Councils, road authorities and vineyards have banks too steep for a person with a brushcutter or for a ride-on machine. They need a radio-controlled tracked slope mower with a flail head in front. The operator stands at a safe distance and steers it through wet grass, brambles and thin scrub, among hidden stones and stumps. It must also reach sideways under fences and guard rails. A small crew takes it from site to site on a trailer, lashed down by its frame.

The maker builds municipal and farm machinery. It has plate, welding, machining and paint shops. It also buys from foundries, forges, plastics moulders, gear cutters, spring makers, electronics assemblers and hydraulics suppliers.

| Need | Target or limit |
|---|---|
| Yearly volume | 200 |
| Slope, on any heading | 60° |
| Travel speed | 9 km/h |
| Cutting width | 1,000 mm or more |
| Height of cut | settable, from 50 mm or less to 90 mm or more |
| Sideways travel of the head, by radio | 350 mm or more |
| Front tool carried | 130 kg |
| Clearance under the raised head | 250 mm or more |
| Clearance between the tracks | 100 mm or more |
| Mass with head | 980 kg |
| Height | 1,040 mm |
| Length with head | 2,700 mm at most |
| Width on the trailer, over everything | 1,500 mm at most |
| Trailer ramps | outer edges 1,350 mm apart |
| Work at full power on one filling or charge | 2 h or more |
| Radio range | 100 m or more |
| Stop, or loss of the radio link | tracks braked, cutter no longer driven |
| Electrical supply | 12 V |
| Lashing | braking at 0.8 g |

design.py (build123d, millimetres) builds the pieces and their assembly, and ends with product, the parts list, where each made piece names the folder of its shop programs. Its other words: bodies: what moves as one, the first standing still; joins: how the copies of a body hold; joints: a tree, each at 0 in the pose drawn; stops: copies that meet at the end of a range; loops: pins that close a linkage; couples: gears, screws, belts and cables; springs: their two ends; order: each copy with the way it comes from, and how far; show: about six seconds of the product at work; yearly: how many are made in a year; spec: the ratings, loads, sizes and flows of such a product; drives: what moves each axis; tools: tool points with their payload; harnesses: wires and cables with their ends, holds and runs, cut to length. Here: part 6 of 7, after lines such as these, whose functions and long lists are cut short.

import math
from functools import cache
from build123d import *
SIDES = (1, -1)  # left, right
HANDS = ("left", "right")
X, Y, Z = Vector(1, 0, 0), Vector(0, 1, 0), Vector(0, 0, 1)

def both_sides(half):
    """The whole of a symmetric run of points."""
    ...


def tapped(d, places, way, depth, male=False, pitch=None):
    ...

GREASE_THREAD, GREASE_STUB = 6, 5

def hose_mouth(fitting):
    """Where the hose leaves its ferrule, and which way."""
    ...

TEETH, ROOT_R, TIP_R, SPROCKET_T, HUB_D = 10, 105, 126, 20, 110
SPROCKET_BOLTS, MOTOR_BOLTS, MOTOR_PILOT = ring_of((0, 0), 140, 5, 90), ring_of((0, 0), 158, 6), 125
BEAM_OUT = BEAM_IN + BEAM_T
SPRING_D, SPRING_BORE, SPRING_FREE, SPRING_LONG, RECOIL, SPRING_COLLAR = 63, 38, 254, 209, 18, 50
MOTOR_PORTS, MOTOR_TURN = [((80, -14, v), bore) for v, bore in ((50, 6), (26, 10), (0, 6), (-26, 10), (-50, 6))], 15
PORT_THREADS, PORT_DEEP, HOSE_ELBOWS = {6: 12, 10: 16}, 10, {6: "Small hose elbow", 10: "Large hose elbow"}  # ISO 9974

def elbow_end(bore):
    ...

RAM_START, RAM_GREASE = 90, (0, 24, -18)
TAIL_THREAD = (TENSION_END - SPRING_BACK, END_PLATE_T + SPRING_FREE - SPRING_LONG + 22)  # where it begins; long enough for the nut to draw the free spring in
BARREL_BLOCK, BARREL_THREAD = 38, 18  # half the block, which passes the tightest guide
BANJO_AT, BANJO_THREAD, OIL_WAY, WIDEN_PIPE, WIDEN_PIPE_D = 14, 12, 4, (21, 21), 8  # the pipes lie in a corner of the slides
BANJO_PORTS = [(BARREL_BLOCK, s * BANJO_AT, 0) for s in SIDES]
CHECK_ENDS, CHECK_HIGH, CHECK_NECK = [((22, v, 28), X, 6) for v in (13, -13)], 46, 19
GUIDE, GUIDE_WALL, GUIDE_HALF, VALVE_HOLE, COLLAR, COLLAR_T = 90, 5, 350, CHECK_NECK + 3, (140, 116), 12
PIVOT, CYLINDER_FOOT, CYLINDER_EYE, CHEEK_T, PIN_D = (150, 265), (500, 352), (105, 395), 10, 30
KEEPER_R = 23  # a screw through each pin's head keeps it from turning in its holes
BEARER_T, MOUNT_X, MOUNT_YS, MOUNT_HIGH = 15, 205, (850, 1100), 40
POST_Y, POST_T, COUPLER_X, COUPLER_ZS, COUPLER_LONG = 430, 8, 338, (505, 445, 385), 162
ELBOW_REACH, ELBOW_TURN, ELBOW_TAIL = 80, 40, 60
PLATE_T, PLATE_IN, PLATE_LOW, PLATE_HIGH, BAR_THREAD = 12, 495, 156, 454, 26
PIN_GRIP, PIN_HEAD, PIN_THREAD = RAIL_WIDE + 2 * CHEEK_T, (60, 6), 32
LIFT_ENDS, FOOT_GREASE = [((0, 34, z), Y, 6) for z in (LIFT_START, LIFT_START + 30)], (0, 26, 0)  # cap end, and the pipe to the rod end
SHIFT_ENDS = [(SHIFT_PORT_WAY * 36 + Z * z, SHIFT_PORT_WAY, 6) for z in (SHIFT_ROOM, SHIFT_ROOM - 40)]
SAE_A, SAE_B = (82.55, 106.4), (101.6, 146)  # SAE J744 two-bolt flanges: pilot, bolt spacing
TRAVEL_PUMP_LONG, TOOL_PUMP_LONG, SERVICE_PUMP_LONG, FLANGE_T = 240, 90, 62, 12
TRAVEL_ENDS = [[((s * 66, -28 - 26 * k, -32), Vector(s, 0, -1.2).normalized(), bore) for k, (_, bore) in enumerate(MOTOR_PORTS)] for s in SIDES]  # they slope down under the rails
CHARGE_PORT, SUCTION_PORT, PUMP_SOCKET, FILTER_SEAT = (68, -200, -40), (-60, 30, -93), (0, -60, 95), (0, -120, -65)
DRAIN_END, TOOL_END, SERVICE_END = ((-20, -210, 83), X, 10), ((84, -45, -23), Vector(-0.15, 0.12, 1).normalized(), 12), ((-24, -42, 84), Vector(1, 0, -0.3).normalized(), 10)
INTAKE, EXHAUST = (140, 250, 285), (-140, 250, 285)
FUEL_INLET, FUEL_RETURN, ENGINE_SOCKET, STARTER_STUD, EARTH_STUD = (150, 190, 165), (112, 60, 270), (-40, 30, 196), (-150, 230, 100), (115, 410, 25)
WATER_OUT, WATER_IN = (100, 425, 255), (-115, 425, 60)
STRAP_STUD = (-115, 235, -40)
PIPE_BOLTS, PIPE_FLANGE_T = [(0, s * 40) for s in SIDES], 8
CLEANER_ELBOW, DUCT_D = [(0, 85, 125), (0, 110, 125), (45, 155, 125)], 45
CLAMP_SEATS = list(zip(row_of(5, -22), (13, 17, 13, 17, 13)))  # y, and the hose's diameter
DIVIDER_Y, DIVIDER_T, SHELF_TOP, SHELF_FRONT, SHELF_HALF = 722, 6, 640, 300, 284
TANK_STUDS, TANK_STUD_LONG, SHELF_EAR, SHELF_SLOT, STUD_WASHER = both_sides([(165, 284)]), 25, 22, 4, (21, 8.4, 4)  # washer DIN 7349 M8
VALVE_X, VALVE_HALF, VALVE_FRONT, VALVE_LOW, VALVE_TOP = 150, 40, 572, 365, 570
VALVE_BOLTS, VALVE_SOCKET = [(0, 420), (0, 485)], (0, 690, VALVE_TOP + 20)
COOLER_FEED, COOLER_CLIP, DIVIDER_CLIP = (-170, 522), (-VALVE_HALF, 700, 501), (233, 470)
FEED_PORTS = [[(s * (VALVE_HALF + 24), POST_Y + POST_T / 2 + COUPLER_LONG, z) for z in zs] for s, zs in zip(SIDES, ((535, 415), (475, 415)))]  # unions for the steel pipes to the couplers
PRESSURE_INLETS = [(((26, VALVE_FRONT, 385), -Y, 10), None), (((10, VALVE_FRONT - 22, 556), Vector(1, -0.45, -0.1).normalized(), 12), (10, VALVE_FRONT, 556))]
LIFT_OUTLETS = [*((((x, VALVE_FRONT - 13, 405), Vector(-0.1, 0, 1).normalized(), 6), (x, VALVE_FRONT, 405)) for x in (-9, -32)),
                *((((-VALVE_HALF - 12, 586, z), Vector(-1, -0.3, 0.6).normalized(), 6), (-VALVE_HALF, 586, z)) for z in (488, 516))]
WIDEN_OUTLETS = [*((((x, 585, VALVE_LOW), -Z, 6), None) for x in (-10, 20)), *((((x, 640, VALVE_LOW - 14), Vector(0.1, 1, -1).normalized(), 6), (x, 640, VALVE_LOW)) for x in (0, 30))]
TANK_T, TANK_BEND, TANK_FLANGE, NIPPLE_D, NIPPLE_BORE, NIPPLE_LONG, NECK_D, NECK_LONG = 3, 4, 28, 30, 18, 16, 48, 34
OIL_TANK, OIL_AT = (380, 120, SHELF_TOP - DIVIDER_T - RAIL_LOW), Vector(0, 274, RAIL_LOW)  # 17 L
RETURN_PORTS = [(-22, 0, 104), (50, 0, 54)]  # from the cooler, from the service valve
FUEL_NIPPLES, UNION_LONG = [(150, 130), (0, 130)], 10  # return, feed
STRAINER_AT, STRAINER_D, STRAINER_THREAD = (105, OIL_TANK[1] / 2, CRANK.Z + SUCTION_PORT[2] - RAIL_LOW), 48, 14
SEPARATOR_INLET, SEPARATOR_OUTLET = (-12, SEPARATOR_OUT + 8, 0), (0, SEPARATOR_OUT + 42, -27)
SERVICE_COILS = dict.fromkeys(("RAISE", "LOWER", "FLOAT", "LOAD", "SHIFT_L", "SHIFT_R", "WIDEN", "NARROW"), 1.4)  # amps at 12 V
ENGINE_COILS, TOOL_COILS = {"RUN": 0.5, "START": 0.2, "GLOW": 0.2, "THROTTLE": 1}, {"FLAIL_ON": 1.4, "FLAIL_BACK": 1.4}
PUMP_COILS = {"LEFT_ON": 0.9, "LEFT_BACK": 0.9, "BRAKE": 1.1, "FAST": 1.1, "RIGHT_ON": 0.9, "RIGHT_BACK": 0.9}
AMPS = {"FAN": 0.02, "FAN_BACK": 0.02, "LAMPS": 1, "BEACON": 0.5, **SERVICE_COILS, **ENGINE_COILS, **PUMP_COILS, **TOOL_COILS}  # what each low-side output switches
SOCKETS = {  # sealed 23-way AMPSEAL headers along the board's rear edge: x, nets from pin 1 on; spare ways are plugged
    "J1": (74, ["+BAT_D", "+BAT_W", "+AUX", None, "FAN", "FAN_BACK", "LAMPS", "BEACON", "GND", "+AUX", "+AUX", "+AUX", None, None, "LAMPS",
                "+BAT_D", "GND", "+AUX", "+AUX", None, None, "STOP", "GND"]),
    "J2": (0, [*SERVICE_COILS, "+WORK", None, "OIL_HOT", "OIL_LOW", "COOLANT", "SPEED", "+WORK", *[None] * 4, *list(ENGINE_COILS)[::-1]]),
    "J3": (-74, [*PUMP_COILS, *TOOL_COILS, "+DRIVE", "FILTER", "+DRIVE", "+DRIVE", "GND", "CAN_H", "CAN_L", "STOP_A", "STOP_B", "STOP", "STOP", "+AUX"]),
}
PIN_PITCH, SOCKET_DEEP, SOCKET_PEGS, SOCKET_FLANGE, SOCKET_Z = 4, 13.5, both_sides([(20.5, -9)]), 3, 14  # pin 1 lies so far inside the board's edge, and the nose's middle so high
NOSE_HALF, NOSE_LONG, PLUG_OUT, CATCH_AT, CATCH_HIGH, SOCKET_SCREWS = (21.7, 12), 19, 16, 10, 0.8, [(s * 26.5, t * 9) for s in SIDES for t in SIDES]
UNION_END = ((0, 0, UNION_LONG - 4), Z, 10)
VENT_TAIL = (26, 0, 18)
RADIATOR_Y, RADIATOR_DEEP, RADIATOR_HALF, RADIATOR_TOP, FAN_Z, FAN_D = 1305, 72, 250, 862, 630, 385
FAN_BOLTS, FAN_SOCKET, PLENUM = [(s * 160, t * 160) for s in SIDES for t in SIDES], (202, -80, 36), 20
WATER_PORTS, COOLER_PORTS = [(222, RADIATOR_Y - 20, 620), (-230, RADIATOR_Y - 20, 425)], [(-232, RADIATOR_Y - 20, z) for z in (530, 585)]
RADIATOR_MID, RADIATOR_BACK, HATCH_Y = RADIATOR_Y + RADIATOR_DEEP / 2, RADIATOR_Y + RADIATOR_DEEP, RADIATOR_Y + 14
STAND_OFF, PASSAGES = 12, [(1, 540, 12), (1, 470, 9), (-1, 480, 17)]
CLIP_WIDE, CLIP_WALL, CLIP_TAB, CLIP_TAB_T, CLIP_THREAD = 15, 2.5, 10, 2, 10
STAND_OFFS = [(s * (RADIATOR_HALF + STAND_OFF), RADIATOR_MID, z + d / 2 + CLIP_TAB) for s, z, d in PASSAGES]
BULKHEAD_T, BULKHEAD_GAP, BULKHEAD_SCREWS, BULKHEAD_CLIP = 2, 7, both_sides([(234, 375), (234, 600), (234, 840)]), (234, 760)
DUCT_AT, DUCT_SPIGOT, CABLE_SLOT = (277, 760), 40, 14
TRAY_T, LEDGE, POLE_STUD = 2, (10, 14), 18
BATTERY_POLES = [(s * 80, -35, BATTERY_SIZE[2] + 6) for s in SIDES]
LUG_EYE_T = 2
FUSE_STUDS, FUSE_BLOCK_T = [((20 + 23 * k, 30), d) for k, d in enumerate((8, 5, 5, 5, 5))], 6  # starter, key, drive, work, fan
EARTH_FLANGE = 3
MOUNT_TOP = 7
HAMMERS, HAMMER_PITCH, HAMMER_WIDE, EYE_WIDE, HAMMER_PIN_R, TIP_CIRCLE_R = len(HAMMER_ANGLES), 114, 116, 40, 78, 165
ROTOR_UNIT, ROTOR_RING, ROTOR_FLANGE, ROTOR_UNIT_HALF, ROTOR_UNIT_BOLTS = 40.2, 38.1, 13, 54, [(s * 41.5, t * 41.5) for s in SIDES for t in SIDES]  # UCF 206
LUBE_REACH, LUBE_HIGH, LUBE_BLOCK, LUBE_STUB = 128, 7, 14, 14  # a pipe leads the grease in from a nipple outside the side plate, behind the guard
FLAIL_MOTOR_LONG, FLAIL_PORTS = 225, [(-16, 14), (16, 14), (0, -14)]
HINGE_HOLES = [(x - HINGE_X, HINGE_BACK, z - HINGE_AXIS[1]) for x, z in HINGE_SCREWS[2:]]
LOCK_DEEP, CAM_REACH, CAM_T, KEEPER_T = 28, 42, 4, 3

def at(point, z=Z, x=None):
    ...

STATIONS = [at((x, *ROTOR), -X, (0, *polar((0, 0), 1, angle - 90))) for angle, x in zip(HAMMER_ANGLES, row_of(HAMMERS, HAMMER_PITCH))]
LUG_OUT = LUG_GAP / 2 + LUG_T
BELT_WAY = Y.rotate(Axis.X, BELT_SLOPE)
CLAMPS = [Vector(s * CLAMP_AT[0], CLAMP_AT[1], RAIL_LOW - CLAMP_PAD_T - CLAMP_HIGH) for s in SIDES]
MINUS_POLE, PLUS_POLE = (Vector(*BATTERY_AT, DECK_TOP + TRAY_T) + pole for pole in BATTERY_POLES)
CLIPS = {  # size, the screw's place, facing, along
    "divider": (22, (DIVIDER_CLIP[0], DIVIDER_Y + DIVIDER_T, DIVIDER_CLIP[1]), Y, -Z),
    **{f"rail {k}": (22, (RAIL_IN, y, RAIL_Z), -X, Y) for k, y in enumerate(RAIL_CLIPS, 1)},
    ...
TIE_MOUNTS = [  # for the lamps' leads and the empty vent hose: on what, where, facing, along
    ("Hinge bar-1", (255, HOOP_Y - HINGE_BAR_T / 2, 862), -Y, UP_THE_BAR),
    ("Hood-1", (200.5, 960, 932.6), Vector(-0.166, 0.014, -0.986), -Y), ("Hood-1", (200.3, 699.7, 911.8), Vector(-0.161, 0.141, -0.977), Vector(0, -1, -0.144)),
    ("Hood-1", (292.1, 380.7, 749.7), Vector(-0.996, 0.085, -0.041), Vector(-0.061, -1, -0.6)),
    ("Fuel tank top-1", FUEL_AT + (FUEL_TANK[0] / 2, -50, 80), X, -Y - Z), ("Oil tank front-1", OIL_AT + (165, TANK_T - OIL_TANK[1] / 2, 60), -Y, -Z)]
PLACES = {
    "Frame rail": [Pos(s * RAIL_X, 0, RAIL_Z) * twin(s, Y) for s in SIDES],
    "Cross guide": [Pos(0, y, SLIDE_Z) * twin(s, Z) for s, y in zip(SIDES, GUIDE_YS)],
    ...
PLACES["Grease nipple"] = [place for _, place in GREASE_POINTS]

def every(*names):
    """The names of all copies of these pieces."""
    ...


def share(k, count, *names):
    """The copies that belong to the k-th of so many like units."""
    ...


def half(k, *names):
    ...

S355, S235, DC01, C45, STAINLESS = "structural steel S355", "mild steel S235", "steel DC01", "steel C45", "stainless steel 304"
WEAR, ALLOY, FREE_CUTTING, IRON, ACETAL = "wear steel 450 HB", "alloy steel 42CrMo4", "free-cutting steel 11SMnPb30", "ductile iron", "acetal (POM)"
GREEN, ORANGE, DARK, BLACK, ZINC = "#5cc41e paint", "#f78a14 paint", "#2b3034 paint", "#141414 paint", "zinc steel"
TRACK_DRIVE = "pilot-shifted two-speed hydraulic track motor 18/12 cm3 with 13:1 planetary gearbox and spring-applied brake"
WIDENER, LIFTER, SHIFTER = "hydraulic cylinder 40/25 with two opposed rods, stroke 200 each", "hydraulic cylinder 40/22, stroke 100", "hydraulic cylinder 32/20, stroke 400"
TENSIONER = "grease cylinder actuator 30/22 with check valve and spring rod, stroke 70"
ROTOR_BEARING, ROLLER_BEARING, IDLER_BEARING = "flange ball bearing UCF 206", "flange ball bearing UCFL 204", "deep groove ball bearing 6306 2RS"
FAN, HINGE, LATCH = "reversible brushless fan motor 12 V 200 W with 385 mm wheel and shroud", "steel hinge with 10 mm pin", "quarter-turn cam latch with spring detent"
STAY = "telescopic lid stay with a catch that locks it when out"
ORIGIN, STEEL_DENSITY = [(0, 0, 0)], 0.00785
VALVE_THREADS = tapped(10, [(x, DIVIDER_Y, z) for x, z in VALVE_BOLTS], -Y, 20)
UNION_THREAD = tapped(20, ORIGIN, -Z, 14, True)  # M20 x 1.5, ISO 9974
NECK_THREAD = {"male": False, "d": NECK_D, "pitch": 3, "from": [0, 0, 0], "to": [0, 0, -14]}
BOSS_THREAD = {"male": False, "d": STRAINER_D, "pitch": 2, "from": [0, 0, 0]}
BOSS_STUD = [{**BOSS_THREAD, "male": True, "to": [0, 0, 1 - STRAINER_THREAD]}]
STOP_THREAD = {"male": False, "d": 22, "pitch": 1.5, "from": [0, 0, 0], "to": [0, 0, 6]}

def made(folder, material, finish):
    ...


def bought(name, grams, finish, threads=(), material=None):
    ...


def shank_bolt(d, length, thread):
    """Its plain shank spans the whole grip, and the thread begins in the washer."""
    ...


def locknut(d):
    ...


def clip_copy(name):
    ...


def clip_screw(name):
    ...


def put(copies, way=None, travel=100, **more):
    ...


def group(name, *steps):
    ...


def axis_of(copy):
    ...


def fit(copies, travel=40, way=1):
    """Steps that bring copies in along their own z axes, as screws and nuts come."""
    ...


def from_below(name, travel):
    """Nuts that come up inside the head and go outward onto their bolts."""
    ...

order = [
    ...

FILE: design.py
    group("rotor", put("Rotor tube-1"), *fit(every("Drive stub", "Idle stub")), *fit(every("Wrap sleeve"), 120),
          *(put(share(k, HAMMERS, "Rotor lug"), Plane(station).x_dir) for k, station in enumerate(STATIONS)),
          *(put(copy, -Plane(place).x_dir) for copy, place in zip(every("Balance weight"), PLACES["Balance weight"])),
          *(put(f"@hammer {k + 1}", Plane(station).x_dir) for k, station in enumerate(STATIONS)),
          *(step for k in range(HAMMERS) for name, travel in (("Hammer bolt", 105), ("Hammer washer", 42), ("Hammer nut", 42)) for step in fit(share(k, HAMMERS, name), travel)),
          *fit(every("Wrap ring"), 120, -1), *(put([housing, ring], -axis_of(housing), 120) for housing, ring in zip(every("Rotor bearing"), every("Rotor bearing ring"))),
          put(every("Grease pipe"), Y, 20)),
    *(group(f"{hand} roller end", put(half(k, "Roller disc")), *fit(half(k, "Roller stub"))) for k, hand in enumerate(HANDS)),
    *(group(f"{hand} roller bracket", put(half(k, "Roller bracket")), *fit(half(k, "Roller bearing", "Roller bearing ring")), *fit(half(k, "Roller bearing bolt"))) for k, hand in enumerate(HANDS)),
    group("rear roller", put("Roller tube-1"), *(put(f"@{hand} roller {name}", X * s) for name in ("end", "bracket") for s, hand in zip(SIDES, HANDS))),
    group("left skid", put("Skid plate-1"), put("Skid shoe-1", X), put("Skid gusset-1", X), put("Slot filler-1", -X)), group("right skid", put("Skid plate-2"), put("Skid shoe-2", -X)),
    group("belt guard", put("Guard band-1"), put("Guard face-1", X), *fit(every("Guard plug"))),
    group("bearing guard", put("Bearing guard-1"), put(every("Guard spacer"), X)),
    group("hose support", put("Hose support-1"), put("Hose arm-1", X)),
    group("headstock", put("Headstock-1"), put(every("Hitch nut", "Hitch pin"), -Y, 50)),
    group("jack", put("Jack screw-1"), put("Jack nut-1", BELT_WAY, 50)),
    group("belt drive", put(every("Pulley")), put("Belt-1", in_place="wound")),  # the belt is laid round the loose pulleys, which go onto their shafts together
    group("head", put("Head shell-1"), put(every("Flap hanger"), -Z), put("Front bar-1", Z), put("Head beam-1", Y), put("@headstock", Y), put("Left side plate-1", X),
          put("Right side plate-1", -X), put([*half(1, "Screw tab"), "Jack lug-1"], X),
          put("Flap stop-1", -Z, 250), put("@rotor", -Z, 400), *fit(every("Rotor bearing washer")), *fit(every("Rotor bearing bolt", "Bearing nipple")),
          put("@rear roller", -Z, 200), *fit(every("Bracket bolt")),
          put(every("Flap"), -Z), put("Flap rod-1", X, 1300), *fit(every("Flap rod nut", "Front lip")), *fit(every("Lip screw")),
          put(every("Flail motor", "Flail motor shaft"), -X), put("Motor slide-1", X), *fit(half(1, "Lock washer")), *fit(every("Flail motor bolt")), put("@jack", -BELT_WAY, 40),
          put("@left skid", X), put("@right skid", -X), *fit(every("Skid bolt", "Guard stud")), *from_below("Skid nut", 18),
          put(every("Key"), Z, 20), put("@belt drive", X), put(every("Pulley washer"), X), *fit(half(0, "Lock washer")), *fit(every("Pulley bolt")),
          put("@bearing guard", -X), *fit(every("Blanking washer")), *fit(every("Bearing guard screw", "Blanking screw")),
          put("@belt guard", X), *fit(every("Guard screw", "Guard face screw")), put("@hose support", Z), *fit(every("Support nut"), 25)),
    put("@head", -Y, 200), *(step for copy in every("Hitch bolt") for step in fit([copy], 140)),
]


# ---------------------------------------------------------------- hoses and wiring
def end(copy, by, point, way, row=None, **more):
    return {"on": copy, "by": by, "at": list(Vector(point)), "out": list(Vector(way)), **({"row": list(row)} if row is not None else {}), **more}


def port(copy, point, way, by="fitting", row=None, **more):
    """An end that is given in the piece's own coordinates."""
    name, _, number = copy.rpartition("-")
    frame = Plane(PLACES[name][int(number) - 1])
    point, way, across = (frame.from_local_coords(Vector(p)) for p in (point, way, X if row is None else row))
    return end(copy, by, point, way - frame.origin, None if row is None else across - frame.origin, **more)


def run(*stations):
    return [list(p) if isinstance(p, tuple) else p for p in stations]


def line(kind, start, finish):
    return {"kind": kind[0], "d": kind[1], "from": start, "to": finish}


def hose(name, kind, start, finish, *stations, after="Coupler nipple-4", cover=None, **holds):
    via = run("a", *stations, "b")
    return {"name": name, "after": after, "ends": {"a": start, "b": finish}, "holds": holds, "runs": [{"via": via, "cover": cover} if cover else via], "cables": [line(kind, "a", "b")]}


def fork_at(point, along):
    return {"at": list(point), "along": list(Vector(along))}


def tied(number, bundle):
    _, point, normal, along = TIE_MOUNTS[number - 1]
    return {"tie": f"Tie mount-{number}", **fork_at(Vector(point) + normal * (MOUNT_TOP + bundle / 2), along)}


def clipped(name):
    d, *seat = CLIPS[name]
    return {"by": clip_copy(name), **fork_at((at(*seat) * Pos(0, -d / 2 - CLIP_TAB, d / 2 + CLIP_WALL)).position, seat[2])}


def swaged(copy, fitting):
    return port(copy, *hose_mouth(fitting))


def motor_inlets(k):
    elbows = {bore: iter(half(k, name)) for bore, name in HOSE_ELBOWS.items()}
    return [swaged(next(elbows[bore]), elbow_end(bore)) for _, bore in MOTOR_PORTS]


def header(ref):
    plug = port(f"Board plug-{ref[1]}", Z * (NOSE_LONG + PLUG_OUT), Z)
    return {"board": "Control board-1", "ref": ref, "drawn": plug["on"], "at": plug["at"], "out": plug["out"], "pitch": PIN_PITCH, "amps": 17, "mm2": 1.4, "keyed": "black, grey and blue codings"}


def lead_set(name, ref, units, holds, runs):
    """Wires from one header to the plugs of units (end, nets from pin 1 on, amps in each supply wire)."""
    ways, wires = dict(enumerate(SOCKETS[ref][1], 1)), []
    for unit, (_, nets, supply) in units.items():
        for k, net in enumerate(nets, 1):
            way = next(n for n in ways if ways[n] == net)
            colour = "red" if net[0] == "+" else "brown" if net == "GND" else "yellow" if "STOP" in net else "white"
            wires.append([ways.pop(way), f"board.{way}", f"{unit}.{k}", "1 mm2 " + colour, supply if colour in ("red", "brown") else round(AMPS.get(net, 0.05) * CHARGING, 2)])
    return {"name": name, "after": "Board plug-3", "ends": {"board": header(ref), **{unit: plug for unit, (plug, *_) in units.items()}}, "holds": holds,
            "runs": [{"via": via, "cover": "twisted" if via[-1] == "receiver" else "braid"} for via in runs], "wires": wires}


def service(x, z):
    return port("Service valve-1", (x, VALVE_FRONT, z), -Y)


def nipple(number):
    return port(f"Hose union-{number}", Z * UNION_LONG, Z)


def coupler_tail(number):
    return port(f"Coupler nipple-{number}", Z * ELBOW_REACH, Z)


def coupler_feed(number):
    return port(f"Quick coupler-{number}", (26, 0, COUPLER_LONG), X)


# Wire-braid hoses, EN 857, bend to 75, 90 and 130; the textile-braid ones of drains, returns and the 25 bar pilot lines, EN 854, to 40, 60 and 70
DN6, DN10, DN12 = ("black hydraulic hose 2SC DN6, 400 bar", 13), ("black hydraulic hose 2SC DN10, 330 bar", 17), ("black hydraulic hose 2SC DN12, 275 bar", 20)
DRAIN6, DRAIN10, DRAIN12 = ("black hydraulic hose 2TE DN6, 75 bar", 13), ("black hydraulic hose 2TE DN10, 63 bar", 17), ("black hydraulic hose 2TE DN12, 58 bar", 20)
COMPACT12 = ("black hydraulic hose R19 DN12, 280 bar", 20)  # ISO 11237, bends to 90: for the loop that follows the head
DN16, DN32, COOLANT, FUEL = ("black oil hose DN16", 22), ("black suction hose DN32", 42), ("black coolant hose DN25", 32), ("black fuel hose DN6", 11)
PIPE8, PIPE15, DUCT = ("grey steel hydraulic tube 8x1", 8), ("grey steel hydraulic tube 15x1.5", 15), ("black wire-wound air hose DN45", 51)
TRAVEL_HOSES = [  # from the lowest port up: length to the clamp and on from it, and a point of the loop that takes up the widening
    ("range", DRAIN6, 194, 505, (460, 815, 230)), ("reverse", DN10, 185, 520, (470, 795, 235)), ("brake", DRAIN6, 195, 538, (470, 780, 245)), ("forward", DN10, 185, 560, (475, 755, 250)),
    ("motor drain", DRAIN6, 195, 600, (480, 740, 255))]
LIFT_HOSES = [("Left lift 1", 321, (198, 490, 552)), ("Left lift 2", 378, (185, 476, 572)), ("Right lift 1", 450, (-150, 500, 585)), ("Right lift 2", 478, (-155, 485, 605))]
WIDEN_HOSES = [("Front widening 1", 312, (165, 506, 205)), ("Front widening 2", 335, (187, 504, 185)), ("Rear widening 1", 552, (185, 790, 232), (200, 1000, 180)),
               ("Rear widening 2", 556, (208, 790, 240), (205, 1000, 200))]
hoses = [
    hose("Charge suction", DN16, nipple(2), port("Travel pump-1", CHARGE_PORT, X), 247, (165, 480, 305)),
    hose("Gear pump suction", DN32, port("Strainer-1", Z * UNION_LONG, Z), port("Tool pump-1", SUCTION_PORT, X), 274, (61, 486, 272)),
    hose("Pump drain", DRAIN10, swaged("Travel pump-1", DRAIN_END), swaged("Drain union-1", UNION_END), 175),
    hose("Tool pressure", DN12, swaged("Tool pump-1", TOOL_END), swaged("Tool valve-1", PRESSURE_INLETS[1][0]), 254, (22, 485, 506)),
    hose("Service pressure", DN10, swaged("Service pump-1", SERVICE_END), swaged("Service valve-1", PRESSURE_INLETS[0][0]), 241),
    hose("Service return", DRAIN12, service(-20, 560), port("Return filter-1", RETURN_PORTS[1], X), 330),
    hose("Cooler feed", DN16, end("Tool valve-1", "fitting", (COOLER_FEED[0], DIVIDER_Y, COOLER_FEED[1]), Y), port("Radiator-1", COOLER_PORTS[1], -Y), 235, "post", 351, post=clipped("feed")),
    hose("Cooler return", DN16, port("Radiator-1", COOLER_PORTS[0], -Y), port("Return filter-1", RETURN_PORTS[0], Z), 350, "post", 264, "valve", 257,
         post={**clipped("return"), "after": clip_screw("return")}, valve=clipped("valve")),
    hose("Intake duct", DUCT, port("Air cleaner-1", CLEANER_ELBOW[2], (X + Y).normalized()), port("Duct spigot-1", Z * DUCT_SPIGOT, Z), 222, after="Manifold bolt-4"),
    hose("Top coolant hose", COOLANT, port("Engine-1", WATER_OUT, X), port("Radiator-1", WATER_PORTS[0], -Y), 195),
    hose("Bottom coolant hose", COOLANT, port("Engine-1", WATER_IN, -X), port("Radiator-1", WATER_PORTS[1], -Y), 190),
    hose("Fuel feed", FUEL, port("Fuel pick-up-1", Z * UNION_LONG, Z), port("Fuel filter-1", SEPARATOR_INLET, Z), 395, (100, 700, 735), (200, 765, 680), after="Fuel tank bolt-4", cover="braid"),
    hose("Filtered fuel", FUEL, port("Fuel filter-1", SEPARATOR_OUTLET, Y), port("Engine-1", FUEL_INLET, -Y), 138, after="Fuel tank bolt-4", cover="braid"),
    hose("Fuel return", FUEL, nipple(3), port("Engine-1", FUEL_RETURN, -Y), 250, (150, 715, 735), after="Fuel tank bolt-4", cover="braid"),
    hose("Fuel vent", FUEL, port("Vent valve-1", VENT_TAIL, X), {"by": "open", "at": list(OIL_AT + (165, -70, -30)), "out": list(Z)},  # it ends low, on the side away from the exhaust
         335, (195, 448, 836), (240, 440, 785), "t1", 542, (240, 335, 680), (236, 280, 645), (208, 232, 500), (190, 202, 390), "t2", 91, after="Fuel tank bolt-4", t1=tied(5, 11), t2=tied(6, 11)),
    # Steel pipes, bent to an S that takes up the tolerance between their cutting-ring unions
    *(hose(f"Shift feed {k}", PIPE8, coupler_feed(k), port("Service valve-1", union, X), 105) for k, union in enumerate(FEED_PORTS[0], 1)),
    *(hose(f"Flail feed {k}", PIPE15, coupler_feed(k + 2), port("Tool valve-1", union, -X), 105) for k, union in enumerate(FEED_PORTS[1], 1)),
    hose("Flail drain", DRAIN6, coupler_feed(5), nipple(1), 360, (-216, 520, 385), (-205, 440, 320)),

    *(hose(f"{hand.title()} {duty}", kind, swaged("Travel pump-1", outlet), inlet, fixed, "clamp", free, (s * x, y, z), after="Engine bolt-4", cover="spiral",
           clamp={"by": f"Hose clamp-{k + 2}", "after": "Clamp bolt-4", **fork_at(CLAMPS[k - 1] + Y * seat, X * s)})
      for k, (s, hand) in enumerate(zip(SIDES, HANDS), 1)
      for outlet, (seat, _), inlet, (duty, kind, fixed, free, (x, y, z)) in zip(TRAVEL_ENDS[k - 1], CLAMP_SEATS, motor_inlets(k - 1)[::s], TRAVEL_HOSES)),
    *(hose(name, DN6, swaged("Service valve-1", LIFT_OUTLETS[k][0]), swaged(f"Lift barrel-{k // 2 + 1}", LIFT_ENDS[k % 2]), *way) for k, (name, *way) in enumerate(LIFT_HOSES)),
    *(hose(name, DN6, swaged("Service valve-1", WIDEN_OUTLETS[k][0]), swaged(f"Check valve-{k // 2 + 1}", CHECK_ENDS[1 - k % 2]), *way) for k, (name, *way) in enumerate(WIDEN_HOSES)),
    hose("Shift 1", DN6, port("Coupler elbow-1", Z * ELBOW_REACH + Z.rotate(Axis.Y, ELBOW_TURN) * ELBOW_TAIL, Z.rotate(Axis.Y, ELBOW_TURN)),
         swaged("Shift barrel-1", SHIFT_ENDS[0]), 560, (375, 200, 405), (340, 70, 380), (270, -60, 390), after="@head"),
    hose("Shift 2", DN6, coupler_tail(1), swaged("Shift barrel-1", SHIFT_ENDS[1]), 610, (345, 150, 440), (240, -20, 435), after="@head"),
    {"name": "Flail hoses", "after": "Hitch bolt-4",
     "ends": {**{f"c{k}": coupler_tail(k + 2) for k in range(3)}, **{f"m{k}": port("Flail motor-1", (u, -v, FLAIL_MOTOR_LONG), Z) for k, (u, v) in enumerate(FLAIL_PORTS)}},
     "holds": {"sleeve": fork_at((-365, 130, 455), -Y), "arm": {"tie": "Hose arm-1", **fork_at((252, -401, 516), X - Y / 3)}},
     "runs": [*(run(f"c{k}", length, "sleeve") for k, length in enumerate((226, 220, 234))), *(run("arm", length, f"m{k}") for k, length in enumerate((138, 129, 139))),
              {"via": run("sleeve", 1245, (-383, -261, 490), (-284, -430, 495), (-109, -538, 495), (51, -510, 495), "arm"), "cover": "sleeve"}],
     "cables": [line(kind, f"c{k}", f"m{k}") for k, kind in enumerate((COMPACT12, COMPACT12, DRAIN6))]},
]

# Supply rails from the 45 Ah battery and the engine's 55 A alternator, each with its fuse on the battery; amps are at the charging 14.2 V:
#   +START 200 A, 25 mm2: starter, and through the engine's own relays the glow plugs.
#   +FAN 20 A, 4 mm2: the fan's built-in driver, 17 A.
#   +AUX 5 A, through the key switch: receiver, charger, lamps, relay coils and the controller's regulator, 3.3 A.
#   +DRIVE 10 A: travel pump, brake release, range and tool valve, 6.4 A at most.
#   +WORK 10 A: engine and service valve, 6.7 A when the floating head is shifted or the tracks are widened.
# +DRIVE and +WORK each pass the contacts of two relays in series. Their coils are fed through the stop button and then through one
# stop contact of the receiver each, which open on the operator's stop and when the link is lost. No output of the controller can hold
# them in; it can only drop them, and reads both contacts back before each start. Without these rails the pumps centre, the brake
# valve vents the brakes, which close, the tool valve opens to tank and the fuel is shut off. The brakes also close with the sticks in neutral.
# Each coil has a low-side MOSFET and a diode. J1: supply, stop button, fan and lamps; J2: service valve and engine; J3: pump, tool valve and receiver.
THICK, THIN, CHARGING = "AWG16 ", "0.75 mm2 ", 14.2 / 12
FUSE_ENDS = [port("Fuse block-1", (*stud, FUSE_BLOCK_T), Y if k else -X, f"ring M{d}", Z) for k, (stud, d) in enumerate(FUSE_STUDS)]
SWITCH_BACK, HOOD_PLUG, LAMP_NETS = -45 * Z, (282, 1122, 780), ("LAMPS", "LAMPS", "BEACON")
harnesses = hoses + [
    lead_set("Work leads", "J2",
             {"valve": (port("Service valve-1", VALVE_SOCKET, Y, "Deutsch 12", X), ["+WORK", "OIL_HOT", *SERVICE_COILS], 5),
              "engine": (port("Engine-1", ENGINE_SOCKET, Z, "Deutsch 8", X, keyed="key A"), ["+WORK", "OIL_LOW", "COOLANT", "SPEED", *ENGINE_COILS], 1.8)}, {},
             [run("board", 235, (80, 780, 620), "valve"), run("board", 115, "engine")]),
    lead_set("Drive leads", "J3",
             {"pump": (port("Travel pump-1", PUMP_SOCKET, Z, "Deutsch 8", X, keyed="key B"), ["+DRIVE", "FILTER", *PUMP_COILS], 4.7),
              "valve": (port("Tool valve-1", VALVE_SOCKET, Y, "Deutsch 4", X), ["+DRIVE", "+DRIVE", *TOOL_COILS], 1.7),
              "receiver": (port("Receiver-1", (0, 40, 24), Y, "Deutsch 8", X, keyed="key C"), ["+AUX", "GND", "CAN_H", "CAN_L", "STOP", "STOP_A", "STOP", "STOP_B"], 0.2)}, {},
             [run("board", 320, (-85, 770, 625), (-100, 724, 585), (-40, 680, 570), "pump"), run("board", 170, (-115, 772, 630), "valve"), run("board", 160, (-145, 750, 668), "receiver")]),
    {"name": "Starter cable", "after": "Foot bolt-6", "ends": {"fuse": FUSE_ENDS[0], "starter": port("Engine-1", STARTER_STUD, -X, "ring M8", Y)},
     "holds": {"t": clipped("starter"), "foot": clipped("foot")},
     "runs": [{"via": run("fuse", 390, (-180, 1450, 520), (-273, 1385, 480), "t", 235, "foot", 290, (-240, 1030, 435), "starter"), "cover": "conduit 13"}], "wires": [["+START", "fuse.1", "starter.1", "25 mm2 red", 55]]},
    {"name": "Earth strap", "after": "Engine bolt-4", "ends": {"block": port("Engine-1", STRAP_STUD, -Z, "ring M8", -X), "frame": port("Earth stud-1", Z * EARTH_FLANGE, -X, "ring M8", Z)},
     "runs": [run("block", 230, (-172, 975, 205), "frame")], "wires": [["GND", "block.1", "frame.1", "25 mm2 black"]]},
    {"name": "Earth cable", "after": "Pole nut-1", "ends": {"pole": end("Battery-1", "ring M8", MINUS_POLE, (X + Y).normalized(), Z), "block": port("Engine-1", EARTH_STUD, Y, "ring M8", X)}, "holds": {"t": clipped("earth")},
     "runs": [run("pole", 205, (265, 1455, 495), (269, 1385, 470), "t", 280, (240, 1250, 445), (165, 1205, 400), "block")], "wires": [["GND", "pole.1", "block.1", "25 mm2 black", 55]]},
    {"name": "Main", "after": "Foot bolt-6",
     "ends": {"board": header("J1"), **dict(zip(("key fuse", "drive fuse", "work fuse", "fan fuse"), FUSE_ENDS[1:])),
              "earth": end("Battery-1", "ring M8", MINUS_POLE + Z * LUG_EYE_T, Y, Z),
              "fan": port("Fan shroud-1", FAN_SOCKET, -Y, "Deutsch 4", X, amps=25, mm2=6), "charger": port("Charger-1", (96, -30, 45), X, "lead", Y),
              "key": port("Key switch-1", SWITCH_BACK, -Z, "spade 6.3", X, pitch=10), "stop": port("Stop button-1", SWITCH_BACK, -Z, "spade 6.3", X, pitch=10),
              "hood": end("Hinge bar-1", "Deutsch 6", HOOD_PLUG, -Z, X, mates="Hood.plug")},
     "holds": {"front": fork_at((140, 780, 668), X), "t1": clipped("divider"), "t2": clipped("rail 1"), "t3": clipped("rail 2"), "middle": fork_at((222, 1205, 380), Z), "t4": clipped("loom"),
               "rear": fork_at((255, 1450, 552), Y), "t5": clipped("switches"), "top": fork_at((180, 1396, 870), -X)},
     "runs": [run("board", 100, "front"),
              {"via": run("front", 268, (240, 755, 600), "t1", 285, (218, 755, 335), "t2", 221, "t3", 150, "middle"), "cover": "conduit 17"},
              {"via": run("middle", 175, "fan"), "cover": "braid"}, {"via": run("middle", 410, (270, 1185, 580), "hood"), "cover": "braid"},
              {"via": run("middle", 262, (260, 1240, 510), "t4", 112, "rear"), "cover": "braid"},
              run("rear", 248, (150, 1512, 565), "key fuse"), run("rear", 213, (165, 1505, 560), "drive fuse"), run("rear", 183, (180, 1498, 558), "work fuse"),
              run("rear", 153, (195, 1488, 555), "fan fuse"), run("rear", 130, (210, 1480, 540), "earth"),
              run("rear", 505, (170, 1500, 560), (0, 1480, 540), (-20, 1440, 420), "charger"),
              {"via": run("rear", 235, (240, 1465, 610), "t5", 140, "top"), "cover": "braid"}, run("top", 80, "key"), run("top", 205, (50, 1390, 880), "stop")],
     "wires": [["+KEY", "key fuse.1", "key.1", THIN + "red", 3.3], ["+AUX", "key.2", "board.3", THIN + "red", 3.3],
               ["+BAT_D", "drive fuse.1", "board.1", THICK + "red", 6.4], ["+BAT_W", "work fuse.1", "board.2", THICK + "red", 6.7],
               *(["GND", f"board.{way}", "earth.1", THICK + "brown", 8.2] for way in (9, 23)),
               ["+AUX", "board.10", "stop.1", THIN + "yellow", 0.15], ["STOP", "stop.2", "board.22", THIN + "yellow", 0.15],
               ["+FAN", "fan fuse.1", "fan.1", "6 mm2 red", 17], ["GND", "fan.2", "earth.1", "6 mm2 brown", 17],
               ["FAN", "board.5", "fan.3", THIN + "white", 0.02], ["FAN_BACK", "board.6", "fan.4", THIN + "grey", 0.02],
               ["+AUX", "board.11", "charger.1", THIN + "red", 1], ["GND", "board.17", "charger.2", THIN + "brown", 1],
               *([SOCKETS["J1"][1][way - 1], f"board.{way}", f"hood.{k}", THIN + ("red" if k < 4 else "white"), 0.5] for k, way in enumerate((12, 18, 19, 7, 15, 8), 1))]},
    {"name": "Hood", "after": "Leaf screw-4",
     "ends": {"plug": end("Hinge bar-1", "Deutsch 6", HOOD_PLUG, Z, X, mates="Main.hood", after="Hinge bolt-4", fitted_in_place=True),
              "beacon": port("Beacon-1", -8 * Z, -Z, "M8 3", X),
              "left": port("Head lamp-1", -6 * Z, -Z, "M8 3", X), "right": port("Right head lamp-1", -6 * Z, -Z, "M8 3", X)},
     "holds": {"bar": {**tied(1, 10), "after": "Hinge bolt-4"}, "h1": tied(2, 10), "h2": tied(3, 8), "h3": tied(4, 8),
               **{f"n{k}": {"by": "glue", "on": "Hood-1", **fork_at((s * 108, 209.5, 715), -X - s * Y / 5)} for k, s in enumerate(SIDES, 1)}},
     "runs": [{"via": run("plug", 70, "bar", 230, (238, 1095, 885), (228, 1020, 912), "h1", 265, (205, 820, 920), "h2", 380, (262, 520, 835), "h3"), "cover": "braid"},
              run("h1", 110, "beacon"), run("h3", 210, (250, 285, 745), "left"), run("h3", 300, (250, 262, 715), "n1", 225, (0, 205, 712), "n2", 135, (-140, 280, 735), "right")],
     "cables": [{**line(("2x0.5 PUR cable", 4.4), "plug", lamp), "cores": [["+AUX", str(k), "1", "brown", 0.5], [net, str(k + 3), "3", "blue", 0.5]]}
                for k, (lamp, net) in enumerate(zip(("left", "right", "beacon"), LAMP_NETS), 1)]},
]

product = {
    "name": "Remote-controlled tracked slope mower",
    "yearly": 200,
    "pieces": {
        "Frame rail": made("frame_rail", S355, DARK),
        "Cross guide": made("cross_guide", S355, DARK),
        "Guide collar": made("guide_collar", S355, DARK),
        "Guide liner": made("guide_liner", ACETAL, "white plastic"),
        "Liner shim": made("liner_shim", STAINLESS, "stainless steel"),
        "Liner plate": made("liner_plate", S235, DARK),
        "Liner screw": {"bought": "ISO4017 M6x20"},
        "Lift cheek": made("lift_cheek", S355, DARK),
        "Bumper lug": made("bumper_lug", S355, DARK),
        "Bumper": made("bumper", S235, DARK),
        "Bumper cap": bought("ribbed tube plug 60", 20, "black plastic", material="HDPE"),
        "Bearer": made("bearer", S355, DARK),
        "Tank cradle": made("tank_cradle", S235, DARK),
        "Rear deck": made("rear_deck", S235, DARK),
        "Screw tab": made("screw_tab", S235, DARK),
        "Coupler post": made("coupler_post", S355, DARK),
        "Belly pad": made("belly_pad", S235, DARK),
        "Belly guard": made("belly_guard", S355, DARK),
        "Belly rib": made("belly_rib", S355, DARK),
        "Belly screw": {"bought": "ISO4017 M8x12"},
        "Clamp pad": made("clamp_pad", S235, DARK),
        "Hose clamp": made("hose_clamp", "PP", "black plastic"),
        "Clamp washer": {"bought": "ISO7089 M6"},
        "Clamp bolt": {"bought": "ISO4017 M6x35"},
        "Quick coupler": bought("flat-face bulkhead coupler ISO 16028 with elbow", 900, ZINC, tapped(20, ORIGIN, -Z, 24, True)),
        "Coupler elbow": bought("coupler plug with bent hose tail", 350, ZINC, tapped(20, ORIGIN, Z, 19)),
        "Coupler nipple": bought("coupler plug with straight hose tail", 250, ZINC, tapped(20, ORIGIN, Z, 19)),
        "Widening barrel": bought(WIDENER, 4400, BLACK, tapped(12, [Y * (GUIDE / 2 - GUIDE_WALL)], -Y, BARREL_THREAD) + tapped(12, BANJO_PORTS, -X, BANJO_THREAD + 1, pitch=1.5)),
        "Widening rod": bought(WIDENER, 1800, "chrome"),
        "Check valve": bought("flow divider with pilot-operated check valves", 600, ZINC),
        "Banjo bolt": bought("banjo bolt M12 x 1.5 with bonded seals", 55, ZINC, tapped(12, [Z * (2 - CHECK_HIGH)], -Z, BANJO_THREAD + 2, True, 1.5)),
        "Barrel bolt": {"bought": "ISO4017 M12x20"},
        "Slide bolt": shank_bolt(12, 100, 30),
        "Slide washer": {"bought": "ISO7089 M12"},
        "Slide nut": locknut(12),
        "Track": bought("rubber track 200 x 72 x 42 with steel cords and cores", 36000, "black rubber", material="rubber"),
        "Track beam": made("track_beam", S355, DARK),
        "Motor plate": made("motor_plate", S355, DARK),
        "Beam gusset": made("beam_gusset", S355, DARK),
        "Front slide": made("front_slide", S355, DARK),
        "Rear slide": made("rear_slide", S355, DARK),
        "Slide pad": made("slide_pad", ACETAL, "white plastic"),
        "Pad shim": made("pad_shim", STAINLESS, "stainless steel"),
        "Tensioner tube": made("tensioner_tube", S355, DARK),
        "Tensioner plate": made("tensioner_plate", S355, DARK),
        "Tensioner strap": made("tensioner_strap", S355, DARK),
        "Recoil spring": bought(f"die spring ISO 10243 extra heavy, {SPRING_D} x {SPRING_FREE} free, 315 N/mm", 2200, "yellow paint", material="spring steel"),
        "Tensioner barrel": bought(TENSIONER, 5000, BLACK, tapped(16, [Z * TAIL_THREAD[0]], -Z, TAIL_THREAD[1], True) + tapped(GREASE_THREAD, [RAM_GREASE], -Y, 8)),
        "Tensioner ram": bought(TENSIONER, 650, "chrome", tapped(10, ORIGIN, -Z, 20)),
        "Tensioner nut": locknut(16),
        "Ram bolt": {"bought": "ISO4017 M10x35"},
        "Fork yoke": made("fork_yoke", S355, DARK),
        "Fork cheek": made("fork_cheek", S355, DARK),
        "Fork shank": made("fork_shank", S355, DARK),
        "Carrier bracket": made("carrier_bracket", S355, DARK),
        "Guide plate": made("guide_plate", WEAR, DARK),
        "Guide spacer": made("guide_spacer", S235, ZINC),
        "Guide bolt": shank_bolt(12, 160, 36),
        "Guide nut": locknut(12),
        "Idler": made("idler", IRON, DARK),
        "Idler axle": made("idler_axle", C45, "steel"),
        "Idler spacer": made("idler_spacer", S355, "steel"),
        "Idler bearing inner": bought(IDLER_BEARING, 110, "steel"),
        "Idler bearing outer": bought(IDLER_BEARING, 240, "steel"),
        "Idler shield": made("idler_shield", FREE_CUTTING, ZINC),
        "Idler washer": bought("heavy washer DIN 7349 M16", 48, ZINC),
        "Idler bolt": {"bought": "ISO4017 M16x30"},
        "Track roller": made("track_roller", C45, DARK),
        "Axle": made("axle", C45, "steel"),
        "Ring spacer": made("ring_spacer", S355, "steel"),
        "Wheel bearing inner": {"bought": "BEARING 6204 2RS"},
        "Wheel bearing outer": {"bought": "BEARING 6204 2RS"},
        "Dirt shield": made("dirt_shield", FREE_CUTTING, ZINC),
        "Axle bolt": bought("hexagon flange bolt DIN 6921 M12, 20 long", 42, ZINC, tapped(12, ORIGIN, -Z, 20, True)),
        "Left hose guard": made("left_hose_guard", S235, DARK),
        "Right hose guard": made("right_hose_guard", S235, DARK),
        "Travel motor": bought(TRACK_DRIVE, 12000, BLACK, tapped(10, [(BEAM_OUT, *p) for p in MOTOR_BOLTS], -X, 16)
                               + [thread for place, bore in MOTOR_PORTS for thread in tapped(PORT_THREADS[bore], [place], -X, PORT_DEEP + 2, pitch=1.5)]),
        "Travel hub": bought(TRACK_DRIVE, 7000, BLACK, tapped(10, [(SPROCKET_T / 2, *p) for p in SPROCKET_BOLTS], X, 15.5)),
        "Motor bolt": {"bought": "ISO4017 M10x25"},
        "Small hose elbow": bought("banjo elbow M12 x 1.5 with swaged hose end DN6", 85, ZINC, tapped(PORT_THREADS[6], ORIGIN, -Z, PORT_DEEP, True, 1.5)),
        "Large hose elbow": bought("banjo elbow M16 x 1.5 with swaged hose end DN10", 160, ZINC, tapped(PORT_THREADS[10], ORIGIN, -Z, PORT_DEEP, True, 1.5)),
        "Sprocket": made("sprocket", WEAR, DARK),
        "Sprocket bolt": {"bought": "ISO4017 M10x35"},
        "Cover post": made("cover_post", S235, DARK),
        "Cover carrier": made("cover_carrier", S235, DARK),
        "Track cover": made("track_cover", S235, DARK),
        "Upper rib": made("upper_rib", S235, DARK),
        "Lower rib": made("lower_rib", S235, DARK),
        "Cover rim": made("cover_rim", S235, DARK),
        "Cover bead": made("cover_bead", S235, DARK),
        "Cover screw": {"bought": "ISO7380 M8x12"},
        "Lift arm": made("lift_arm", S355, DARK),
        "Arm boss": made("arm_boss", S355, DARK),
        "Arm bush": bought("wrapped bronze bush 30 x 34 x 50 with grease hole and pockets, ISO 3547", 85, "bronze", material="phosphor bronze"),
        "Bar boss": made("bar_boss", S355, DARK),
        "Bar bush": bought("wrapped bronze bush 45 x 50 x 50 with grease hole and pockets, ISO 3547", 160, "bronze", material="phosphor bronze"),
        "Bar wiper": bought("metal-cased rod wiper 45 x 55 x 7", 15, "black rubber", material="rubber NBR"),
        "Torque tube": made("torque_tube", S355, DARK),
        "Lift pin": made("lift_pin", ALLOY, ZINC),
        "Pin washer": bought("heavy washer DIN 7349 M16", 48, ZINC),
        "Pin nut": locknut(16),
        "Pin keeper screw": {"bought": "ISO4017 M6x16"},
        "Lift barrel": bought(LIFTER, 3000, BLACK, tapped(GREASE_THREAD, [FOOT_GREASE], -Y, 10)),
        "Lift rod": bought(LIFTER, 1300, "chrome", [thread for s in SIDES for thread in tapped(6, [(s * PIN_GRIP / 2, 0, -KEEPER_R)], -X * s, CHEEK_T)]),
        "Grease nipple": bought("grease nipple DIN 71412 A, M6 thread", 3, ZINC, tapped(GREASE_THREAD, ORIGIN, -Z, GREASE_STUB, True)),
        "Shift plate": made("shift_plate", S355, DARK),
        "Shift ear": made("shift_ear", S355, DARK),
        "Shift rib": made("shift_rib", S355, DARK),
        "Shift bar": made("shift_bar", ALLOY, "chrome"),
        "Shift barrel": bought(SHIFTER, 3400, BLACK),
        "Shift rod": bought(SHIFTER, 1300, "chrome", tapped(12, ORIGIN, -Z, BAR_THREAD)),
        "Shift lug bolt": {"bought": "ISO4017 M10x25"},
        "Bar shim": made("pad_shim", STAINLESS, "stainless steel"),
        "Bar bolt": {"bought": "ISO4017 M16x35"},
        "Shift rod bolt": {"bought": "ISO4017 M12x30"},
        "Engine": bought("three-cylinder diesel engine 22.2 kW 85.9 N m with 12 V starter, 55 A alternator, relays, fuel lift pump and pump coupling", 140000, BLACK,
                         tapped(12, both_sides([(SAE_B[1] / 2, 0, 0)]), Y, 24) + tapped(8, [Vector(pipe) + bolt for pipe in (INTAKE, EXHAUST) for bolt in PIPE_BOLTS], -Z, 16)),
        "Engine mount": bought("fail-safe rubber-metal mount 64 x 40 M10 with captive cap", 420, ZINC, tapped(10, ORIGIN, -Z, 11, True) + tapped(10, [Z * MOUNT_HIGH], -Z, 18), "rubber"),
        "Engine bolt": {"bought": "ISO4017 M10x25"},
        "Air cleaner": bought("air cleaner with spinning pre-filter", 2500, BLACK),
        "Silencer": bought("insulated silencer with lagged tail pipe", 5000, "blackened steel"),
        "Manifold bolt": {"bought": "ISO4017 M8x20"},
        "Travel pump": bought("tandem closed-loop piston pump 2 x 11 cm3 250 bar with charge pump, 12 V proportional control, and solenoid valves for brake release and range", 25000, BLACK,
                              tapped(10, both_sides([(SAE_A[1] / 2, -TRAVEL_PUMP_LONG, 0)]), Y, 16) + tapped(20, [FILTER_SEAT], -Z, 14, True)),
        "Oil filter": bought("spin-on hydraulic filter 10 um", 700, "white paint", tapped(20, ORIGIN, Z, 18)),
        "Tool pump": bought("gear pump 14 cm3 42 L/min 220 bar with suction elbows", 5000, "aluminium", tapped(10, [(0, -TOOL_PUMP_LONG, s * SAE_A[1] / 2) for s in SIDES], Y, 16)),
        "Service pump": bought("gear pump 6 cm3 18 L/min 180 bar, fed through its flange", 2500, "aluminium"),
        "Travel pump bolt": {"bought": "ISO4017 M12x30"},
        "Gear pump bolt": {"bought": "ISO4017 M10x25"},
        "Service valve": bought("valve block 12 V for lift, float, shift and widening, relief 180 bar", 11000, ZINC, VALVE_THREADS),
        "Tool valve": bought("valve block 12 V for the tool, relief 220 bar", 8000, ZINC, VALVE_THREADS + tapped(6, [COOLER_CLIP], X, CLIP_THREAD)),
        "Valve bolt": {"bought": "ISO4017 M10x20"},
        "Divider": made("divider", S355, DARK),
        "Divider web": made("divider_web", S355, DARK),
        "Divider bolt": {"bought": "ISO4017 M10x20"},
        "Tank stud": bought("weld stud ISO 13918 with M8 thread, 25 long", 9, "steel", tapped(8, ORIGIN, Z, TANK_STUD_LONG, True), S235),
        "Stud washer": bought("heavy washer DIN 7349 M8", 9, ZINC),
        "Stud nut": locknut(8),
        "Oil tank tub": made("oil_tank_tub", S235, BLACK),
        "Oil tank front": made("oil_tank_front", S235, BLACK),
        "Fuel tank tub": made("fuel_tank_tub", S235, BLACK),
        "Fuel tank top": made("fuel_tank_top", S235, BLACK),
        "Tank nipple": made("tank_nipple", S235, BLACK),
        "Hose union": bought("straight hose union M20 x 1.5 with sealing ring", 60, ZINC, UNION_THREAD),
        "Drain union": bought("straight hose union M20 x 1.5 with sealing ring and swaged hose end", 130, ZINC, UNION_THREAD),
        "Fuel filter": bought("diesel fuel filter 5 um with water separator and drain tap", 650, "aluminium"),
        "Fuel filter bolt": {"bought": "ISO4017 M8x16"},
        "Fuel pick-up": bought("fuel pick-up with weighted sieve", 110, ZINC, UNION_THREAD),
        "Vent valve": bought("fuel tank vent valve with float and roll-over ball", 90, ZINC, UNION_THREAD),
        "Drain plug": bought("magnetic drain plug with sealing ring", 80, ZINC, UNION_THREAD),
        "Sight glass": bought("oil level eye with sealing ring", 25, "aluminium", UNION_THREAD),
        "Tank baffle": made("tank_baffle", S235, "steel"),
        "Return pipe": made("return_pipe", S235, "steel"),
        "Charge pipe": made("charge_pipe", S235, "steel"),
        "Strainer boss": bought("weld-on boss M48 x 2", 130, BLACK, [{**BOSS_THREAD, "to": [0, 0, STRAINER_THREAD]}], material=S235),
        "Strainer": bought("screw-in suction strainer 60 L/min with bypass valve and sealing ring", 330, ZINC, BOSS_STUD),
        "Return filter": bought("spin-on return filter 25 um 80 L/min with bypass valve", 1500, "white paint", BOSS_STUD),
        "Filler riser": made("filler_riser", S235, BLACK),
        "Filler neck": bought("weld-on filler neck M48 x 3", 110, BLACK, [{**NECK_THREAD, "male": True, "from": [0, 0, NECK_LONG], "to": [0, 0, NECK_LONG / 2]}], material=S235),
        "Filler cap": bought("breather filler cap M48 x 3", 50, "black plastic", [NECK_THREAD], material="PA6"),
        "Fuel cap": bought("sealed fuel cap M48 x 3 with gasket, vacuum valve and 0.15 bar relief", 60, "black plastic", [NECK_THREAD], material="PA6"),
        "Oil tank bolt": {"bought": "ISO4017 M8x12"},
        "Fuel tank bolt": {"bought": "ISO4017 M6x10"},
        "Radiator": bought("water radiator with oil cooler, filled", 17000, BLACK, tapped(8, [(x, RADIATOR_Y, FAN_Z + z) for x, z in FAN_BOLTS], Y, 16)
                           + tapped(6, [(x, RADIATOR_BACK, z) for x, z in [*BULKHEAD_SCREWS, BULKHEAD_CLIP]], -Y, CLIP_THREAD)
                           + [thread for seat, (s, *_) in zip(STAND_OFFS, PASSAGES) for thread in tapped(6, [seat], -X * s, CLIP_THREAD)]),
        "Radiator bolt": {"bought": "ISO4017 M10x25"},
        "Fan shroud": bought(FAN, 2500, "black plastic"),
        "Fan wheel": bought(FAN, 600, "black plastic", material="PA6-GF30"),
        "Fan bolt": {"bought": "ISO4017 M8x35"},
        "Bulkhead": made("bulkhead", DC01, DARK),
        "Duct spigot": bought("snap-in hose spigot DN45 for a 45 hole", 25, "black plastic"),
        "Bulkhead seal": bought("push-on edge seal with 10 mm hollow bead, 1.5 m", 170, "black rubber", material="rubber EPDM"),
        "Bulkhead screw": {"bought": "ISO4017 M6x10"},
        "Grommet": bought("split grommet 22 for a 28 hole", 4, "black rubber", material="rubber EPDM"),
        "Hose post": made("hose_post", S235, DARK),
        "Battery": bought("sealed starter battery 12 V 45 Ah", 13000, "black plastic", tapped(8, BATTERY_POLES, Z, POLE_STUD, True), material="PP"),
        "Battery tray": made("battery_tray", DC01, DARK),
        "Battery clamp": made("battery_clamp", DC01, ZINC),
        "Battery bolt": {"bought": "ISO4017 M8x12"},
        "Charger": bought("transmitter charging cradle 12 V 1 A", 400, "black plastic"),
        "Charger bolt": {"bought": "ISO4017 M8x16"},
        "Transmitter": bought("radio transmitter with two joysticks, range 150 m", 1400, "yellow plastic", material="ABS"),
        "Receiver": bought("sealed radio receiver 12 V with CAN output and two monitored stop contacts", 500, "yellow plastic"),
        "Control board": made("control_board", "FR4", "green plastic"),
        "Board header": bought("AMPSEAL header 1-776087, 23 ways, with flange seal, one each in black (-1), grey (-4) and blue (-5) coding", 35, "black plastic"),
        "Header screw": {"bought": "TAPPING 2.9x9.5"},
        "Board plug": bought("sealed AMPSEAL plug 770680, 23 ways, one each in black (-1), grey (-4) and blue (-5) coding", 30, "black plastic"),
        "Control cover": made("control_cover", "PA6-GF30", "black plastic"),
        "Control face": made("control_face", DC01, ZINC),
        "Control seal": bought("O-ring 180 x 2", 2, "black rubber", material="rubber NBR"),
        "Face screw": {"bought": "TAPPING 3.5x13"},
        "Light pipe": bought("panel light pipe", 1.5, "clear", material="PC"),
        "Shelf washer": {"bought": "ISO7089 M6"},
        "Shelf screw": {"bought": "ISO7380 M6x12"},
        "Stop button": bought("emergency stop button 22 mm, 1 NC 10 A", 60, "red plastic", [{**STOP_THREAD, "male": True, "to": [0, 0, -14]}]),
        "Key switch": bought("key switch 22 mm, 1 NO 15 A", 70, "black plastic", [{**STOP_THREAD, "male": True, "to": [0, 0, -14]}]),
        "Fuse block": bought("battery fuse block: starter 200 A, key 5 A, drive 10 A, work 10 A, fan 20 A", 280, "black plastic", material="PA6-GF30"),
        "Pole nut": locknut(8),
        "Earth stud": bought("flanged weld stud for earthing, M8 thread", 13, ZINC, tapped(8, [Z * EARTH_FLANGE], Z, POLE_STUD - EARTH_FLANGE, True), S235),
        "Earth nut": locknut(8),
        "Tie mount": bought("bonded cable tie mount 28 x 28", 2, "black plastic", material="PA6"),
        "Small clip": bought("rubber-lined steel P-clip DIN 3016, 9 x 15", 9, ZINC),
        "Lead clip": bought("rubber-lined steel P-clip DIN 3016, 6 x 15", 8, ZINC),
        "Loom clip": bought("rubber-lined steel P-clip DIN 3016, 12 x 15", 11, ZINC),
        "Conduit clip": bought("rubber-lined steel P-clip DIN 3016, 17 x 15", 14, ZINC),
        "Large clip": bought("rubber-lined steel P-clip DIN 3016, 22 x 15", 17, ZINC),
        "Clip screw": {"bought": "ISO4017 M6x10"},
        "Stop nut": bought("panel nut M22 x 1.5", 4, "black plastic", [STOP_THREAD]),
        "Roll hoop": made("roll_hoop", S355, ORANGE),
        "Hoop leg": made("hoop_leg", S355, ORANGE),
        "Hoop foot": made("hoop_foot", S355, ORANGE),
        "Left wing": made("left_wing", S235, ORANGE),
        "Right wing": made("right_wing", S235, ORANGE),
        "Hinge bar": made("hinge_bar", S235, ORANGE),
        "Foot bolt": {"bought": "ISO4017 M12x25"},
        "Cowl": made("cowl", DC01, DARK),
        "Cowl grille": made("cowl_grille", DC01, DARK),
        "Cowl screw": {"bought": "ISO7380 M8x12"},
        "Lashing eye": bought("eye bolt DIN 580 with M8 thread", 50, ZINC, tapped(8, ORIGIN, -Z, 13, True)),
        "Cowl plug": bought("blanking grommet 100", 30, "black rubber"),
        "Locker lid": made("locker_lid", DC01, DARK),
        "Lid screw": {"bought": "ISO7380 M8x12"},
        "Hood": made("hood", "ASA", "#5cc41e plastic"),
        "Cheek grille": made("cheek_grille", DC01, BLACK),
        "Nostril grille": made("nostril_grille", DC01, BLACK),
        "Spine grille": made("spine_grille", DC01, BLACK),
        "Flank grille": made("flank_grille", DC01, BLACK),
        "Grille washer": bought("wide washer 6.4 x 18 x 1.6", 3, ZINC),
        "Grille screw": {"bought": "ISO7380 M6x16"},
        "Grille nut": locknut(6),
        "Mouth grille": made("mouth_grille", DC01, BLACK),
        "Head lamp": bought("LED strip lamp 12 V 6 W, left", 60, "white plastic", material="PC"),
        "Right head lamp": bought("LED strip lamp 12 V 6 W, right", 60, "white plastic", material="PC"),
        "Beacon": bought("amber LED flasher 12 V 6 W", 80, "#ff8c10 plastic", material="PC"),
        "Lock body": bought(LATCH, 45, BLACK, tapped(20, ORIGIN, -Z, LOCK_DEEP, True)),
        "Lock core": bought(LATCH, 25, BLACK, tapped(6, [(0, 0, -LOCK_DEEP - CAM_T)], Z, 14)),
        "Lock cam": bought("latch cam 42 with 8 mm square", 20, ZINC),
        "Cam screw": {"bought": "ISO7380 M6x10"},
        "Lock nut": bought("panel nut M20", 10, ZINC, tapped(20, ORIGIN, Z, 5)),
        "Lock keeper": made("lock_keeper", S235, BLACK),
        "Left hinge block": made("left_hinge_block", "PA12", "black plastic"),
        "Right hinge block": made("right_hinge_block", "PA12", "black plastic"),
        "Left rest block": made("left_rest_block", "PA12", "black plastic"),
        "Right rest block": made("right_rest_block", "PA12", "black plastic"),
        "Hinge base": bought(HINGE, 250, BLACK, tapped(8, HINGE_HOLES, -Y, 9)),
        "Hinge leaf": bought(HINGE, 180, BLACK),
        "Leaf screw": {"bought": "TAPPING 4.8x16"},
        "Hinge bolt": {"bought": "ISO4017 M8x16"},
        "Stay post": made("stay_post", S355, ORANGE),
        "Stay block": made("stay_block", "PA12", "black plastic"),
        "Stay insert": {"bought": "INSERT M6x12"},
        "Stay tube": bought(STAY, 150, BLACK),
        "Stay rod": bought(STAY, 130, "chrome"),
        "Stay screw": bought("shoulder screw ISO 7379 with M6 thread", 11, "blackened steel", tapped(6, ORIGIN, -Z, 11, True)),
        "Hood buffer": bought("rubber buffer 30 x 50 M6", 45, "black rubber", tapped(6, ORIGIN, -Z, 8, True)),
        "Head shell": made("head_shell", S355, GREEN),
        "Left side plate": made("left_side_plate", S355, GREEN),
        "Right side plate": made("right_side_plate", S355, GREEN),
        "Front bar": made("front_bar", S355, "#f2cf1c paint"),
        "Front lip": made("front_lip", S235, GREEN),
        "Lip screw": {"bought": "ISO7380 M6x10"},
        "Head beam": made("head_beam", S355, GREEN),
        "Headstock": made("headstock", S355, GREEN),
        "Hitch bolt": {"bought": "ISO4017 M12x35"},
        "Hitch nut": bought("hexagon weld nut DIN 929 with M12 thread", 14, GREEN, tapped(12, ORIGIN, Z, 10), material=S235),
        "Hitch pin": made("hitch_pin", S355, GREEN),
        "Hose support": made("hose_support", S235, ORANGE),
        "Support nut": locknut(16),

        "Hose arm": made("hose_arm", STAINLESS, "stainless steel"),
        "Flap": made("flap", S355, BLACK),
        "Flap rod": made("flap_rod", ALLOY, ZINC),
        "Flap rod nut": locknut(12),
        "Flap stop": made("flap_stop", S355, GREEN),
        "Flap hanger": made("flap_hanger", S355, GREEN),
        "Rotor tube": made("rotor_tube", S355, BLACK),
        "Drive stub": made("drive_stub", S355, BLACK),
        "Idle stub": made("idle_stub", S355, BLACK),
        "Rotor lug": made("rotor_lug", S355, BLACK),
        "Balance weight": made("balance_weight", S235, BLACK),
        "Hammer": made("hammer", ALLOY, BLACK),
        "Hammer bush": made("hammer_bush", ALLOY, "steel"),
        "Hammer bolt": bought("flail bolt M16, 90 long with 28 of thread, grade 10.9", 180, ZINC, tapped(16, [Z * -2 * LUG_OUT], -Z, 28, True)),
        "Hammer washer": {"bought": "ISO7089 M16"},
        "Hammer nut": locknut(16),
        "Rotor bearing": bought(ROTOR_BEARING, 850, BLACK, tapped(GREASE_THREAD, [(ROTOR_UNIT_HALF, 0, LUBE_HIGH)], -X, 8), material="grey iron"),
        "Rotor bearing ring": bought(ROTOR_BEARING, 230, "steel"),
        "Rotor bearing bolt": {"bought": "ISO4017 M10x35"},
        "Rotor bearing washer": bought("wedge-locking washer 10.7 x 21 x 2.5", 5, ZINC),
        "Wrap ring": made("wrap_ring", S355, ZINC),
        "Wrap sleeve": made("wrap_sleeve", S355, BLACK),
